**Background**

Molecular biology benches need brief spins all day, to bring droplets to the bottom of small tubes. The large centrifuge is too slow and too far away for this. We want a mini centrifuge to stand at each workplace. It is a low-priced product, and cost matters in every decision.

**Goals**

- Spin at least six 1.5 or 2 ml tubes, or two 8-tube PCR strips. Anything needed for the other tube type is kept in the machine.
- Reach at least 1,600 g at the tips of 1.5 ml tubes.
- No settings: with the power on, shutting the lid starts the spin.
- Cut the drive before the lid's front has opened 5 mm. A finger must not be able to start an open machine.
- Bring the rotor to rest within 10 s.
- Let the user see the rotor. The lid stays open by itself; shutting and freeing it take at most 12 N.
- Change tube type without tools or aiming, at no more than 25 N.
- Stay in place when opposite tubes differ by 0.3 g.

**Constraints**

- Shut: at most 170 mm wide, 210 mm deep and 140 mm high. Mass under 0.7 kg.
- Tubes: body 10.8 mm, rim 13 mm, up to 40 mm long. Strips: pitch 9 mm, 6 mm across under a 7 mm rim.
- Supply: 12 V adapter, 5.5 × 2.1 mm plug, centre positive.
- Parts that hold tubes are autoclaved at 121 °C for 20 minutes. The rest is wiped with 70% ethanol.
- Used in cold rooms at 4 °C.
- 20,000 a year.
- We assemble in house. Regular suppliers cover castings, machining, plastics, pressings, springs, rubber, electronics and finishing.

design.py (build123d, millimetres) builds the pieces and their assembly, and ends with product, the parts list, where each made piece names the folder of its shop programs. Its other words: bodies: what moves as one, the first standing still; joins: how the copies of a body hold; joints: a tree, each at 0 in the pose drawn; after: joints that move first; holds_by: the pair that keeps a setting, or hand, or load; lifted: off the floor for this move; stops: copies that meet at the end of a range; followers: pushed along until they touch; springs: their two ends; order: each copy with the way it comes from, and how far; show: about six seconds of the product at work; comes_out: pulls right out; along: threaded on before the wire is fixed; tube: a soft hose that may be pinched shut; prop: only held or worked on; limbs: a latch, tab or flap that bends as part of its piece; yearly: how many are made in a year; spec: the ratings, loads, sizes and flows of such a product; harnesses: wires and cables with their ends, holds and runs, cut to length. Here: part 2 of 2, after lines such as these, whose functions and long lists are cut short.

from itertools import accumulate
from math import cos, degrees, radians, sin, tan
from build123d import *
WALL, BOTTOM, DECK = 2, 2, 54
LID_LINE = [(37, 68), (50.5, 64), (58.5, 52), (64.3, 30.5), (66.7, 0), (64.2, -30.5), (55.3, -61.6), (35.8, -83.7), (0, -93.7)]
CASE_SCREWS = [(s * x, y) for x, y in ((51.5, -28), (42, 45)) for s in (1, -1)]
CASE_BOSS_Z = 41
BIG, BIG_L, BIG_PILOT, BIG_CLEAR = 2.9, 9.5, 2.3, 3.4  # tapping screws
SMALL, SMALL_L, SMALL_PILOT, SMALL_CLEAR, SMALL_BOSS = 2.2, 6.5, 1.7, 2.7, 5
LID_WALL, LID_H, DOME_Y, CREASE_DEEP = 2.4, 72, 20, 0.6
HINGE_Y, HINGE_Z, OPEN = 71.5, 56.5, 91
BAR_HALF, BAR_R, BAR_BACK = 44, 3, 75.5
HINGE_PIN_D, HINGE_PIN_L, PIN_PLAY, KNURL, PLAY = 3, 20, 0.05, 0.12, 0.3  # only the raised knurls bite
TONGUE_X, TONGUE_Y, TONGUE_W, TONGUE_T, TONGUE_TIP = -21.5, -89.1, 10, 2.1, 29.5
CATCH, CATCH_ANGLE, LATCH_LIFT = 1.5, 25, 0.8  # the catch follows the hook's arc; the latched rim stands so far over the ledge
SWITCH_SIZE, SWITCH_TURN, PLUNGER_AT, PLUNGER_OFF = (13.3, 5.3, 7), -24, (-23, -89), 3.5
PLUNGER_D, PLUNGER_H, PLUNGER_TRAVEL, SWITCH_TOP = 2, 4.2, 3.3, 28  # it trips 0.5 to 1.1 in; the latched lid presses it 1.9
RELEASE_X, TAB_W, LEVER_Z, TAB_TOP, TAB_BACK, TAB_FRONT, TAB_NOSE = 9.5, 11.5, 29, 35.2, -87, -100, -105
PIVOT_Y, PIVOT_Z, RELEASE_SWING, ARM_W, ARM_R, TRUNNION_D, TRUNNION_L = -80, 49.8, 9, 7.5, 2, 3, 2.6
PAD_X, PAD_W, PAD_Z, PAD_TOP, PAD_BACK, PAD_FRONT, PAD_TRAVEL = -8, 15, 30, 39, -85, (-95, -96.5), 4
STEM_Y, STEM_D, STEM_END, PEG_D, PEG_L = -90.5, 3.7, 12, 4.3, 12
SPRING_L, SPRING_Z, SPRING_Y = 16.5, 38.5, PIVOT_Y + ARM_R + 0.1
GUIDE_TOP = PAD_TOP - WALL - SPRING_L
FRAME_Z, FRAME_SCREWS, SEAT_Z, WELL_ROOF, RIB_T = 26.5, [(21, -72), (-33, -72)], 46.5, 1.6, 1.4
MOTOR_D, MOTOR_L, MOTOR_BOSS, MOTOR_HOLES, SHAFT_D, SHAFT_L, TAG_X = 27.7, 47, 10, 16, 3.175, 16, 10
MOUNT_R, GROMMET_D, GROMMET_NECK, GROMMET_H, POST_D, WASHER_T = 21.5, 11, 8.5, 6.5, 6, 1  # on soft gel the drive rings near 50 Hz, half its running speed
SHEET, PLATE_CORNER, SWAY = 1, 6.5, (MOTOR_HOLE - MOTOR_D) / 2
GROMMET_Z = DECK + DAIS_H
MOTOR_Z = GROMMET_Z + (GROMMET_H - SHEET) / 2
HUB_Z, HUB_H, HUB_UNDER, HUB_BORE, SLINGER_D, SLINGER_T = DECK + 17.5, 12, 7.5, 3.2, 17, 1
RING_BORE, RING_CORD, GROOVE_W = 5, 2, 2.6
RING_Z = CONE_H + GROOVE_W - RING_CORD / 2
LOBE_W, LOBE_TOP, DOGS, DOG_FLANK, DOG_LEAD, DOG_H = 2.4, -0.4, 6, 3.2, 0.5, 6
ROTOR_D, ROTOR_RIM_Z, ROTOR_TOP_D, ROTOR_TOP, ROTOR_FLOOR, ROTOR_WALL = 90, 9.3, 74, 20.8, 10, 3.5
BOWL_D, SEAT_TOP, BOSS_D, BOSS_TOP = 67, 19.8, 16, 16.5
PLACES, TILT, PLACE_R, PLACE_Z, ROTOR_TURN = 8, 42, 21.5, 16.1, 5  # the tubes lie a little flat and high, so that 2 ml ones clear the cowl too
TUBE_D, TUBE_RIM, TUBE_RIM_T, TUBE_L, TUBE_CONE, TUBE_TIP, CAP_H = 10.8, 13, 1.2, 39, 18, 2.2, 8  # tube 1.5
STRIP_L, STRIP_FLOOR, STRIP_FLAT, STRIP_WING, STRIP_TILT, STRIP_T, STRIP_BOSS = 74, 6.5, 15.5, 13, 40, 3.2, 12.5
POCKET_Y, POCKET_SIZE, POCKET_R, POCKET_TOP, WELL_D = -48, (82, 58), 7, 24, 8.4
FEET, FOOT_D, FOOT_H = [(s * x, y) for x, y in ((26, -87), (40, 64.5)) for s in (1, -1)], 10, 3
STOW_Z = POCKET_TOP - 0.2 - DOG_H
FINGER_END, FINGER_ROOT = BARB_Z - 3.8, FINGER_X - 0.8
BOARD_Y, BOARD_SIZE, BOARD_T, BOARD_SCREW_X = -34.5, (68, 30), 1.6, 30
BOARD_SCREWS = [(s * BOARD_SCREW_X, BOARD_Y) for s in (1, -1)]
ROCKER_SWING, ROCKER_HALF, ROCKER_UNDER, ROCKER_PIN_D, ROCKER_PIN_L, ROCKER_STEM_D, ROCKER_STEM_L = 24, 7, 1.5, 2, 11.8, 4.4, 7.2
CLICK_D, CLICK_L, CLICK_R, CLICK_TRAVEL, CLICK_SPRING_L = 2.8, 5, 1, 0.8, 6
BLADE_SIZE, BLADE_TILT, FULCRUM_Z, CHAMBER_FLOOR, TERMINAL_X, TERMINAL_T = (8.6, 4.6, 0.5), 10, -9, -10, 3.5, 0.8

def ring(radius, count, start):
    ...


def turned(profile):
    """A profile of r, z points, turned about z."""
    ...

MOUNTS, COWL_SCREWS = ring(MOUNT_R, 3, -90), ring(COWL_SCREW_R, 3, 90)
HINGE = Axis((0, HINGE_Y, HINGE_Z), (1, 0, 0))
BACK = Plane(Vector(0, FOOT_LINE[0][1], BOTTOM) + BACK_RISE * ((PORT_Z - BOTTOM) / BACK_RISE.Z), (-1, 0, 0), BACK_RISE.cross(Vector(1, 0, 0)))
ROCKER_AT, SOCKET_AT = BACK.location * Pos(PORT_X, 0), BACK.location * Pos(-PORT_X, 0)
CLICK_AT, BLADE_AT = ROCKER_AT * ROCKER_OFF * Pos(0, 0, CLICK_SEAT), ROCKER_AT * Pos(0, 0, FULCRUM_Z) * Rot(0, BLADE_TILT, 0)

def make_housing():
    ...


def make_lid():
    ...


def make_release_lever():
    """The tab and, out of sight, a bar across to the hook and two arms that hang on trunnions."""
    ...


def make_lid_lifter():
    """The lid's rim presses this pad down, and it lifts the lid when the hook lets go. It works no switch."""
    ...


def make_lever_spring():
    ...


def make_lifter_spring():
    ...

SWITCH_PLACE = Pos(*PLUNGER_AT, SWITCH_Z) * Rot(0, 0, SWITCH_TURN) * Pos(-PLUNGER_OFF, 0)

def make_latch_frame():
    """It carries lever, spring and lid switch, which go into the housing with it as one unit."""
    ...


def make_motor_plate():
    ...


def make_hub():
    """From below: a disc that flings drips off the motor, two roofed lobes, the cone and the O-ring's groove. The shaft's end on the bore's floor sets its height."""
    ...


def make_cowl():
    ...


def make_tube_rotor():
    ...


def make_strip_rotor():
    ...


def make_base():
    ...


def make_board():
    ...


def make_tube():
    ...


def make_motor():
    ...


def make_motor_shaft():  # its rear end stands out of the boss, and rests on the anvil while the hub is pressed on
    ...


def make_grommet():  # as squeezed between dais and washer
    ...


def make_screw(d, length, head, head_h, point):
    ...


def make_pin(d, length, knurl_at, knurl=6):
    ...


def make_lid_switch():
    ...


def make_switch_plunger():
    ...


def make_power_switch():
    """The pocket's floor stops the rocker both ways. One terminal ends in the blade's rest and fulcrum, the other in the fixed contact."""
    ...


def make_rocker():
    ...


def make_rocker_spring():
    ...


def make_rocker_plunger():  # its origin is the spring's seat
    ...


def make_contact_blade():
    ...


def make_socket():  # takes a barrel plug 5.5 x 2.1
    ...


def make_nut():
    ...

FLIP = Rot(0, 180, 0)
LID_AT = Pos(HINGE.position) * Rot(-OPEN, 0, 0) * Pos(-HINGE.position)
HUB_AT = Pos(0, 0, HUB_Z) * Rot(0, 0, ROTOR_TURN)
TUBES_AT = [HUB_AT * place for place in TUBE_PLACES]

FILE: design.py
if __name__ == "__main__":
    tube, grommet, hinge_pin = make_tube(), make_grommet(), make_pin(HINGE_PIN_D, HINGE_PIN_L, 5)
    big, small, motor_screw = make_screw(BIG, BIG_L, 5.5, 2.4, 2.3), make_screw(SMALL, SMALL_L, 4.2, 1.8, 1.7), make_screw(2.5, 4, 5, 2.1, 0.3)
    washer = turned([(1.6, 0), (5, 0), (5, WASHER_T), (1.6, WASHER_T)])
    foot = turned([(0, -FOOT_H), (FOOT_D / 2 - 0.8, -FOOT_H), (FOOT_D / 2, 0), (0, 0)])
    assembly = Compound(children=[
        Location() * make_housing(),  # Housing-1
        LID_AT * make_lid(),  # Lid-1
        *[Pos(s * BAR_HALF, HINGE_Y, HINGE_Z) * Rot(0, -s * 90, 0) * hinge_pin for s in (1, -1)],  # Hinge pin
        Location() * make_release_lever(),  # Release lever-1
        Location() * make_latch_frame(),  # Latch frame-1
        Pos(RELEASE_X, SPRING_Y, SPRING_Z) * Rot(-90, 0, 0) * make_lever_spring(),  # Lever spring-1
        *[Pos(x, y, SEAT_Z - WELL_ROOF) * FLIP * small for x, y in FRAME_SCREWS],  # Frame screw
        Location() * make_lid_lifter(),  # Lid lifter-1
        Pos(PAD_X, STEM_Y, GUIDE_TOP) * make_lifter_spring(),  # Lifter spring-1
        Pos(0, 0, MOTOR_Z) * make_motor(),  # Motor-1
        Pos(0, 0, MOTOR_Z) * make_motor_shaft(),  # Motor shaft-1
        Pos(0, 0, MOTOR_Z) * make_motor_plate(),  # Motor plate-1
        *[Pos(x, y, MOTOR_Z + SHEET) * motor_screw for x, y in ring(MOTOR_HOLES / 2, 2, 0)],  # Motor screw, thread lock
        *[Pos(x, y, GROMMET_Z) * grommet for x, y in MOUNTS],  # Grommet
        *[Pos(x, y, GROMMET_Z + GROMMET_H) * washer for x, y in MOUNTS],  # Washer
        *[Pos(x, y, GROMMET_Z + GROMMET_H + WASHER_T) * big for x, y in MOUNTS],  # Mount screw
        HUB_AT * make_hub(),  # Hub-1
        Pos(0, 0, HUB_Z + RING_Z) * Torus((RING_BORE + RING_CORD) / 2, RING_CORD / 2),  # O-ring-1
        Pos(0, 0, DECK) * make_cowl(),  # Cowl-1
        *[Pos(x, y, DECK - WALL) * FLIP * small for x, y in COWL_SCREWS],  # Cowl screw
        HUB_AT * make_tube_rotor(),  # Tube rotor-1
        *[place * tube for place in TUBES_AT],  # Tube
        Pos(0, BOARD_Y, SEAT_Z) * FLIP * make_board(),  # Board-1
        *[Pos(x, y, SEAT_Z - BOARD_T) * FLIP * small for x, y in BOARD_SCREWS],  # Board screw
        SWITCH_PLACE * make_lid_switch(),  # Lid switch-1
        SWITCH_PLACE * make_switch_plunger(),  # Lid switch plunger-1
        ROCKER_AT * make_power_switch(),  # Power switch-1
        ROCKER_AT * make_rocker(),  # Rocker-1
        CLICK_AT * make_rocker_spring(),  # Rocker spring-1
        CLICK_AT * make_rocker_plunger(),  # Rocker plunger-1
        BLADE_AT * make_contact_blade(),  # Contact blade-1
        SOCKET_AT * make_socket(),  # Socket-1
        SOCKET_AT * Pos(0, 0, -WALL - 4) * make_nut(),  # Socket nut-1
        Location() * make_base(),  # Base-1
        *[Pos(x, y, CASE_BOSS_Z - WALL) * FLIP * big for x, y in CASE_SCREWS],  # Case screw
        *[Pos(x, y, FOOT_H) * foot for x, y in FEET],  # Foot
        Pos(0, POCKET_Y, STOW_Z) * FLIP * make_strip_rotor(),  # Strip rotor-1
    ])


def copies(name, count):
    return [f"{name}-{k + 1}" for k in range(count)]


def way(place):
    return list(place.z_axis.direction)


def spot(place, *point):
    return list((place * Pos(*point)).position)


X, Z, BELOW, INWARD = [1, 0, 0], [0, 0, 1], [0, 0, -1], list(-BACK.z_dir)
TAG_Z, LEAD_X, LID_GRIP = MOTOR_Z - MOTOR_L - 3, MOTOR_D / 2 + 1.5, spot(LID_AT, 0, LID_LINE[-1][1] + CREASE_DEEP, DECK)
LATCHED = OPEN - degrees(LATCH_LIFT / (HINGE_Y - TONGUE_Y))
ROTOR_LIFT, ROTOR_GRIP = HUB_H + DOG_H, [0, -ROTOR_D / 2, HUB_Z + ROTOR_RIM_Z + 0.6]
TUBES, FINGERS = copies("Tube", PLACES), [("right finger", 1), ("left finger", -1)]
MOTOR = "DC motor 395, 12 V 10 W, 6250 rpm loaded, knurled shaft, with suppressor"  # wound for the rated speed on what fuse and diode leave of the supply
LID_SWITCH = "sealed long-stroke microswitch 13.3 x 5.3 with leads, normally open, 30 V 0.1 A"
POWER_SWITCH = "snap-in rocker switch 21 x 15, 6 A, 28 N mm, with plunger spring 5.7 N, 2.3 N/mm"

product = {
    "name": "Mini centrifuge",
    "yearly": 20000,
    "pieces": {
        "Housing": {"folder": "housing", "material": "ABS", "finish": "#f2f2f2 plastic"},
        "Lid": {"folder": "lid", "material": "PC", "finish": "clear #74e000"},
        "Base": {"folder": "base", "material": "ABS", "finish": "#f2f2f2 plastic"},
        "Cowl": {"folder": "cowl", "material": "ABS", "finish": "#18181b plastic"},
        "Tube rotor": {"folder": "tube_rotor", "material": "PP", "finish": "#2c2c30 plastic"},
        "Strip rotor": {"folder": "strip_rotor", "material": "PP", "finish": "#2c2c30 plastic"},
        "Release lever": {"folder": "release_lever", "material": "acetal (POM)", "finish": "#f2f2f2 plastic"},
        "Lid lifter": {"folder": "lid_lifter", "material": "acetal (POM)", "finish": "#f2f2f2 plastic"},
        "Latch frame": {"folder": "latch_frame", "material": "ABS", "finish": "#18181b plastic"},
        "Lever spring": {"folder": "lever_spring", "material": "stainless steel 304", "finish": "stainless steel"},
        "Lifter spring": {"folder": "lifter_spring", "material": "stainless steel 304", "finish": "stainless steel"},
        "Motor plate": {"folder": "motor_plate", "material": "galvanised steel DX51D", "finish": "zinc steel"},
        "Hub": {"folder": "hub", "material": "acetal (POM)", "finish": "#18181b plastic"},
        "Board": {"folder": "board", "material": "FR4", "finish": "green"},
        "Tube": {"bought": "microtube 1.5 ml with domed cap", "material": "PP", "finish": "#c6d2d6 plastic", "grams": 1.2, "prop": True},
        "Motor": {"bought": MOTOR, "material": "steel", "finish": "zinc steel", "grams": 95,
                  "threads": [{"male": False, "d": 2.5, "pitch": 0.45, "from": [x, y, 0], "to": [x, y, -4.5]} for x, y in ring(MOTOR_HOLES / 2, 2, 0)]},
        "Motor shaft": {"bought": MOTOR, "material": "steel", "finish": "steel", "grams": 4},
        "Grommet": {"bought": "silicone gel damping grommet 11 x 7 for an 8.5 mm hole, 5 N/mm", "material": "silicone", "finish": "black rubber", "grams": 0.5},
        "Lid switch": {"bought": LID_SWITCH, "material": "PBT-GF30", "finish": "black plastic", "grams": 0.7},
        "Lid switch plunger": {"bought": LID_SWITCH, "material": "acetal (POM)", "finish": "black plastic", "grams": 0.03},
        "Power switch": {"bought": POWER_SWITCH, "material": "PA6", "finish": "black plastic", "grams": 3},
        "Rocker": {"bought": POWER_SWITCH, "material": "PA6", "finish": "black plastic", "grams": 0.8},
        "Rocker spring": {"bought": POWER_SWITCH, "material": "spring steel", "finish": "steel", "grams": 0.07},
        "Rocker plunger": {"bought": POWER_SWITCH, "material": "acetal (POM)", "finish": "white plastic", "grams": 0.03},
        "Contact blade": {"bought": POWER_SWITCH, "material": "brass C260", "finish": "silver", "grams": 0.17},
        "Socket": {"bought": "JACK 5.5x2.1"},
        "Socket nut": {"bought": "ISO4035 M8x1"},
        "O-ring": {"bought": "ORING 5x2", "material": "rubber EPDM"},
        "Hinge pin": {"bought": "knurled pin 3 x 20", "material": "stainless steel 304", "finish": "stainless steel", "grams": 1.1},
        "Washer": {"bought": "penny washer 3.2 x 10 x 1", "material": "steel", "finish": "zinc steel", "grams": 0.55},
        "Motor screw, thread lock": {"bought": "ISO7045 M2.5x4"},
        **{name: {"bought": "TAPPING 2.9x9.5"} for name in ("Mount screw", "Case screw")},
        **{name: {"bought": "TAPPING 2.2x6.5"} for name in ("Frame screw", "Cowl screw", "Board screw")},
        "Foot": {"bought": "FOOT 10x3"},
    },
    "bodies": {
        "frame": ["Housing-1"],
        "lid": ["Lid-1"],
        "release": ["Release lever-1"],
        "pad": ["Lid lifter-1"],
        "plunger": ["Lid switch plunger-1"],
        "rocker": ["Rocker-1", "Rocker spring-1"],
        "click": ["Rocker plunger-1"],
        "blade": ["Contact blade-1"],
        "spindle": ["Motor shaft-1", "Hub-1", "O-ring-1"],
        "rotor": ["Tube rotor-1", *TUBES[1:]],
        "tube": TUBES[:1],
        "spare": ["Strip rotor-1"],
    },
    "joins": [
        *[[pin, "Housing-1", "press"] for pin in copies("Hinge pin", 2)],
        ["Hub-1", "Motor shaft-1", "press"],
        ["Power switch-1", "Housing-1", "snap"],
        *[[tube, "Tube rotor-1", "rests"] for tube in TUBES[1:]],
        *[[foot, "Base-1", "glue"] for foot in copies("Foot", 4)],  # self-adhesive
    ],
    "joints": [
        # The lid needs the release only to open: it snaps shut over the hook's ramp, and its weight keeps it open
        {"name": "lid", "type": "hinge", "on": "frame", "moves": "lid", "at": list(HINGE.position), "axis": X, "range": [0, OPEN], "after": {"release": RELEASE_SWING}, "holds_by": "hand"},
        {"name": "release", "type": "hinge", "on": "frame", "moves": "release", "at": [RELEASE_X, PIVOT_Y, PIVOT_Z], "axis": X, "range": [0, RELEASE_SWING]},
        {"name": "pad", "type": "slide", "on": "frame", "moves": "pad", "at": [PAD_X, STEM_Y, PAD_TOP], "axis": BELOW, "range": [0, PAD_TRAVEL]},
        {"name": "plunger", "type": "slide", "on": "frame", "moves": "plunger", "at": [*PLUNGER_AT, SWITCH_TOP], "axis": BELOW, "range": [0, PLUNGER_TRAVEL]},
        {"name": "power", "type": "hinge", "on": "frame", "moves": "rocker", "at": list(ROCKER_AT.position), "axis": list(BACK.y_dir), "range": [0, ROCKER_SWING], "holds_by": ["Rocker plunger-1", "Contact blade-1"]},
        {"name": "click", "type": "slide", "on": "rocker", "moves": "click", "at": list(CLICK_AT.position), "axis": way(CLICK_AT), "range": [0, CLICK_TRAVEL]},
        {"name": "blade", "type": "hinge", "on": "frame", "moves": "blade", "at": list(BLADE_AT.position), "axis": list(-BACK.y_dir), "range": [0, 2 * BLADE_TILT]},
        {"name": "spin", "type": "hinge", "on": "frame", "moves": "spindle", "at": [0, 0, MOTOR_Z], "axis": Z},
        {"name": "rotor", "type": "slide", "on": "spindle", "moves": "rotor", "at": [0, 0, HUB_Z], "axis": Z, "range": [0, ROTOR_LIFT], "comes_out": True, "holds_by": ["O-ring-1", "Tube rotor-1"]},
        {"name": "spare", "type": "slide", "on": "frame", "moves": "spare", "at": [0, POCKET_Y, STOW_Z], "axis": BELOW, "range": [0, 24], "comes_out": True, "lifted": True, "holds_by": ["Base-1", "Strip rotor-1"]},
        {"name": "tube", "type": "slide", "on": "rotor", "moves": "tube", "at": list(TUBES_AT[0].position), "axis": way(TUBES_AT[0]), "range": [0, TUBE_L], "comes_out": True},
    ],
    "stops": [
        {"joint": "lid", "at": 0, "between": ["Lid-1", "Housing-1"]},
        {"joint": "lid", "at": OPEN, "between": ["Lid-1", "Housing-1"]},
        {"joint": "release", "at": 0, "between": ["Release lever-1", "Latch frame-1"]},
        {"joint": "release", "at": RELEASE_SWING, "between": ["Release lever-1", "Housing-1"]},
        {"joint": "pad", "at": 0, "between": ["Lid lifter-1", "Housing-1"]},
        {"joint": "pad", "at": PAD_TRAVEL, "between": ["Lid lifter-1", "Base-1"]},
        *[{"joint": "power", "at": end, "between": ["Rocker-1", "Power switch-1"]} for end in (0, ROCKER_SWING)],
        *[{"joint": "blade", "at": end, "between": ["Contact blade-1", "Power switch-1"]} for end in (0, 2 * BLADE_TILT)],
    ],
    "followers": [
        {"joint": "pad", "between": ["Lid lifter-1", "Lid-1"], "toward": -1},
        {"joint": "plunger", "between": ["Lid switch plunger-1", "Lid-1"], "toward": -1},
        *[{"joint": name, "between": [name, "Strip rotor-1"], "toward": -1} for name, _ in FINGERS],
        # Switching on, the rocker's plunger rides up the blade and tips it onto the contact
        {"joint": "click", "between": ["Rocker plunger-1", "Contact blade-1"], "toward": -1},
        {"joint": "blade", "between": ["Contact blade-1", "Rocker plunger-1"], "toward": 1},
        # Switching off, it rides back and tips the blade onto its rest
        {"joint": "click", "between": ["Rocker plunger-1", "Contact blade-1"], "toward": -1},
        {"joint": "blade", "between": ["Contact blade-1", "Rocker plunger-1"], "toward": -1},
    ],
    "limbs": [{"name": name, "of": "Base-1", "box": [[s * 3 - 2.5, POCKET_Y - 2.5, FINGER_END - 0.5], [s * 3 + 2.5, POCKET_Y + 2.5, POCKET_TOP - 0.2]],
               "at": [s * (FINGER_ROOT - 1), POCKET_Y, POCKET_TOP], "axis": [0, s, 0], "range": [0, 4]} for name, s in FINGERS],
    "springs": [
        {"copy": "Lever spring-1", "from": ["frame", [RELEASE_X, SPRING_Y + SPRING_L, SPRING_Z]], "to": ["release", [RELEASE_X, SPRING_Y, SPRING_Z]]},
        {"copy": "Lifter spring-1", "from": ["frame", [PAD_X, STEM_Y, GUIDE_TOP]], "to": ["pad", [PAD_X, STEM_Y, GUIDE_TOP + SPRING_L]]},
        {"copy": "Rocker spring-1", "from": ["rocker", spot(CLICK_AT, 0, 0, CLICK_SPRING_L)], "to": ["click", list(CLICK_AT.position)]},
    ],
    "order": [
        {"put": ["Housing-1"]},
        {"put": ["Lid lifter-1"], "path": [[0, 0, -1], [0, 14, 0], [0, 0, -45]]},
        {"group": "latch", "steps": [
            {"put": ["Latch frame-1"]},
            {"put": ["Lid switch-1", "Lid switch plunger-1"], "from": Z, "travel": 35},
            {"put": ["Lever spring-1"], "from": [0, -1, 0], "travel": 36},
            {"put": ["Release lever-1"], "path": [[0, 0, 6.5], [0, -20, 0]]}]},  # it squeezes the spring, then drops behind its stop
        {"put": ["@latch"], "path": [[0, 0, -1.5], [0, 14, 0], [0, 0, -55]]},
        {"put": copies("Frame screw", 2), "from": BELOW, "travel": 55},
        {"put": ["Board-1"], "from": BELOW, "travel": 50},
        {"put": copies("Board screw", 2), "from": BELOW, "travel": 55},
        {"group": "drive", "steps": [
            {"put": ["Motor plate-1"]},
            {"put": copies("Grommet", 3), "from": Z, "travel": 10},
            {"put": ["Motor-1", "Motor shaft-1"], "from": BELOW, "travel": 25},
            {"put": copies("Motor screw, thread lock", 2), "from": Z, "travel": 20},
            {"put": ["Hub-1"], "from": Z, "travel": 15},
            {"put": ["O-ring-1"], "from": Z, "travel": 6}]},
        {"put": ["@drive"], "from": Z, "travel": 60},
        {"put": copies("Washer", 3), "from": Z, "travel": 20},
        {"put": copies("Mount screw", 3), "from": Z, "travel": 30},
        {"put": ["Cowl-1"], "from": Z, "travel": 30},
        {"put": copies("Cowl screw", 3), "from": BELOW, "travel": 60},
        {"put": ["Power switch-1", "Rocker-1", "Rocker spring-1", "Rocker plunger-1", "Contact blade-1"], "from": way(ROCKER_AT), "travel": 22},
        {"put": ["Socket-1"], "from": way(SOCKET_AT), "travel": 18},
        {"put": ["Socket nut-1"], "path": [list(BACK.z_dir * -12), [0, 0, -40]]},
        {"put": ["Lifter spring-1"], "from": BELOW, "travel": 40},  # onto the stem, which is longer than the free spring
        {"put": ["Base-1"], "from": BELOW, "travel": 45},
        {"put": copies("Case screw", 4), "from": BELOW, "travel": 50},
        {"put": copies("Foot", 4), "from": BELOW, "travel": 5},
        {"put": ["Strip rotor-1"], "from": BELOW, "travel": 26},
        {"put": ["Lid-1"], "from": Z, "travel": 30},
        {"put": ["Hinge pin-1"], "from": X, "travel": 55},
        {"put": ["Hinge pin-2"], "from": [-1, 0, 0], "travel": 55},
        {"put": ["Tube rotor-1"], "from": Z, "travel": 20},
        *[{"put": [tube], "from": way(place), "travel": 42} for tube, place in zip(TUBES, TUBES_AT)],
    ],
    "harnesses": [
        {"name": "Supply", "after": "Socket nut-1",
         "ends": {"board": {"board": "Board-1", "ref": "J1"},
                  "switch": {"on": "Power switch-1", "by": "spade 4.8", "at": spot(ROCKER_AT, 0, 0, -11), "out": INWARD, "row": X, "pitch": 7},
                  "socket": {"on": "Socket-1", "by": "solder", "at": spot(SOCKET_AT, 0, 0, -13), "out": INWARD, "row": X, "pitch": 4}},
         "holds": {"pad": {"by": "tape", "on": "Housing-1", "at": [-31, 10, DECK - WALL - 1.5], "along": [0, 1, 0]}, "fork": {"at": [-16, 32, 40], "along": X}},
         "runs": [["board", 38, "pad", 32, "fork"], ["fork", 32, "switch"], ["fork", 60, "socket"]],
         "wires": [["+12V", "socket.1", "switch.1", "AWG22 red", 1], ["VIN", "switch.2", "board.2", "AWG22 red", 1], ["GND", "socket.2", "board.1", "AWG22 black", 1]]},
        {"name": "Motor leads", "after": "Cowl screw-3",
         "ends": {"board": {"board": "Board-1", "ref": "J2"},
                  **{tag: {"on": "Motor-1", "by": "solder", "at": [1.4, s * TAG_X, TAG_Z], "out": X} for tag, s in (("plus", 1), ("minus", -1))}},
         "holds": {"can": {"tie": "Motor-1", "at": [LEAD_X, 0, TAG_Z + 20], "along": BELOW}},
         "runs": [["board", 36, "can"], ["can", 34, [15, 8, 11], "plus"], ["can", 34, [15, -8, 11], "minus"]],
         "wires": [["MOTOR", "board.1", "plus.1", "AWG24 red", 1], ["GND", "board.2", "minus.1", "AWG24 black", 1]]},
        {"name": "Lid switch leads", "after": "Board screw-2",
         "ends": {"board": {"board": "Board-1", "ref": "J3"},
                  "switch": {"on": "Lid switch-1", "by": "lead", "at": spot(SWITCH_PLACE, -SWITCH_SIZE[0] / 2, 0, 4), "out": list(-SWITCH_PLACE.x_axis.direction), "row": Z, "pitch": 1.4}},
         "runs": [["switch", 55, [-42, -74, 35], "board"]],
         "wires": [["LID", "board.1", "switch.1", "AWG26 white", 0.04], ["COIL", "switch.2", "board.2", "AWG26 blue", 0.04]]},
    ],
    "spec": {
        "volts": 12, "watts": 10, "rpm": 6000, "rcf": 1900, "grams": 500,
        "mates": [["Tube rotor-1", "tube 1.5 hole"], ["Strip rotor-1", "tube 0.2 hole"], ["Strip rotor-1", "pitch 9"]],
        "wetted": ["Tube-1", "Tube rotor-1", "Strip rotor-1"], "meets": ["water", "ethanol", "autoclave"], "range_c": [4, 121],
        "acts": [
            {"act": "switch on", "joint": "power", "from": 0, "to": ROCKER_SWING, "grip": "Rocker-1", "at": spot(ROCKER_AT, 5, 0, 4.7), "hold": "Housing-1",
             "by": ["Rocker spring-1", ["Rocker plunger-1", "Contact blade-1"]], "curve": [[0, 4.1], [10, 2.7], [14, -0.6], [ROCKER_SWING - 0.5, -1.6], [ROCKER_SWING, 0]], "source": "worked"},
            {"act": "tube into hole", "joint": "tube", "from": TUBE_L, "to": 0, "grip": "Tube-1", "at": spot(TUBES_AT[0], 0, 0, TUBE_RIM_T + CAP_H), "hold": "Tube rotor-1",
             "by": [["Tube-1", "Tube rotor-1"]], "curve": [[TUBE_L, -0.01], [1, -0.01], [0, 0.02]], "source": "worked"},
            {"act": "shut the lid", "joint": "lid", "from": 0, "to": OPEN, "grip": "Lid-1", "at": LID_GRIP, "hold": "Housing-1",
             "by": ["Lifter spring-1", "Lever spring-1", ["Lid-1", "Lid lifter-1"], ["Lid-1", "Release lever-1"]],
             "curve": [[0, 0.2], [19, 0], [OPEN - 2, -0.5], [OPEN - 1.9, 3.5], [OPEN - 1.2, 6], [LATCHED - 0.1, 8.5], [LATCHED, 4], [OPEN, 4.5]], "source": "worked"},
            {"act": "press the release", "joint": "release", "from": 0, "to": RELEASE_SWING, "grip": "Release lever-1", "at": [RELEASE_X, -101.5, 33.6], "hold": "Housing-1",
             "by": ["Lever spring-1"], "curve": [[0, 4.2], [5.5, 6.3], [6, 5.3], [RELEASE_SWING, 5.8]], "source": "worked"},
            {"act": "open the lid", "joint": "lid", "from": OPEN, "to": 0, "grip": "Lid-1", "at": LID_GRIP, "hold": "Housing-1",
             "by": ["Lifter spring-1"], "curve": [[OPEN, -4.5], [OPEN - 1.2, -1.9], [OPEN - 1.4, 0.5], [19, 0], [0, -0.2]], "source": "worked"},
            {"act": "tube from hole", "joint": "tube", "from": 0, "to": TUBE_L, "grip": "Tube-1", "at": spot(TUBES_AT[0], 0, 0, 4), "hold": "Tube rotor-1",
             "by": [["Tube-1", "Tube rotor-1"]], "curve": [[0, 0.02], [TUBE_L, 0.01]], "source": "worked"},
            {"act": "pull the rotor off", "joint": "rotor", "from": 0, "to": ROTOR_LIFT, "grip": "Tube rotor-1", "at": ROTOR_GRIP, "hold": "Housing-1",
             "by": [["O-ring-1", "Tube rotor-1"]], "curve": [[0, 11], [0.5, 19], [1.6, 13], [4.5, 0.3], [ROTOR_LIFT, 0.3]], "source": "worked"},
            {"act": "press the rotor on", "joint": "rotor", "from": ROTOR_LIFT, "to": 0, "grip": "Tube rotor-1", "at": ROTOR_GRIP, "hold": "Housing-1",
             "by": [["O-ring-1", "Tube rotor-1"]], "curve": [[ROTOR_LIFT, -0.3], [4.5, -0.3], [1.6, 17], [0.5, 13], [0, -2]], "source": "worked"},
            {"act": "take out the strip rotor", "joint": "spare", "from": 0, "to": 24, "grip": "Strip rotor-1", "at": [BOSS_D / 2 - 0.7, POCKET_Y, STOW_Z - STRIP_BOSS + 1.5], "hold": "Housing-1",
             "by": [["Base-1", "Strip rotor-1"]], "curve": [[0, 0], [1.2, 8], [1.6, 2], [2.3, 2], [8, 0], [24, 0]], "source": "worked"},
        ],
    },
    "show": [
        {"move": {"power": ROCKER_SWING, "lid": OPEN - 3}, "seconds": 1.2},
        {"move": {"release": RELEASE_SWING}, "seconds": 0.1},
        {"move": {"lid": OPEN}, "seconds": 0.1},
        {"move": {"release": 0}, "seconds": 0.1},
        {"move": {"lid": LATCHED, "spin": 30}, "seconds": 0.1},
        {"move": {"spin": 2160}, "seconds": 2.7, "steady": True},
        {"move": {"lid": OPEN, "release": RELEASE_SWING, "spin": 2340}, "seconds": 0.3},
        {"move": {"lid": OPEN - 3, "spin": 2520}, "seconds": 0.4},
        {"move": {"lid": 0, "release": 0}, "seconds": 1.2},
    ],
}
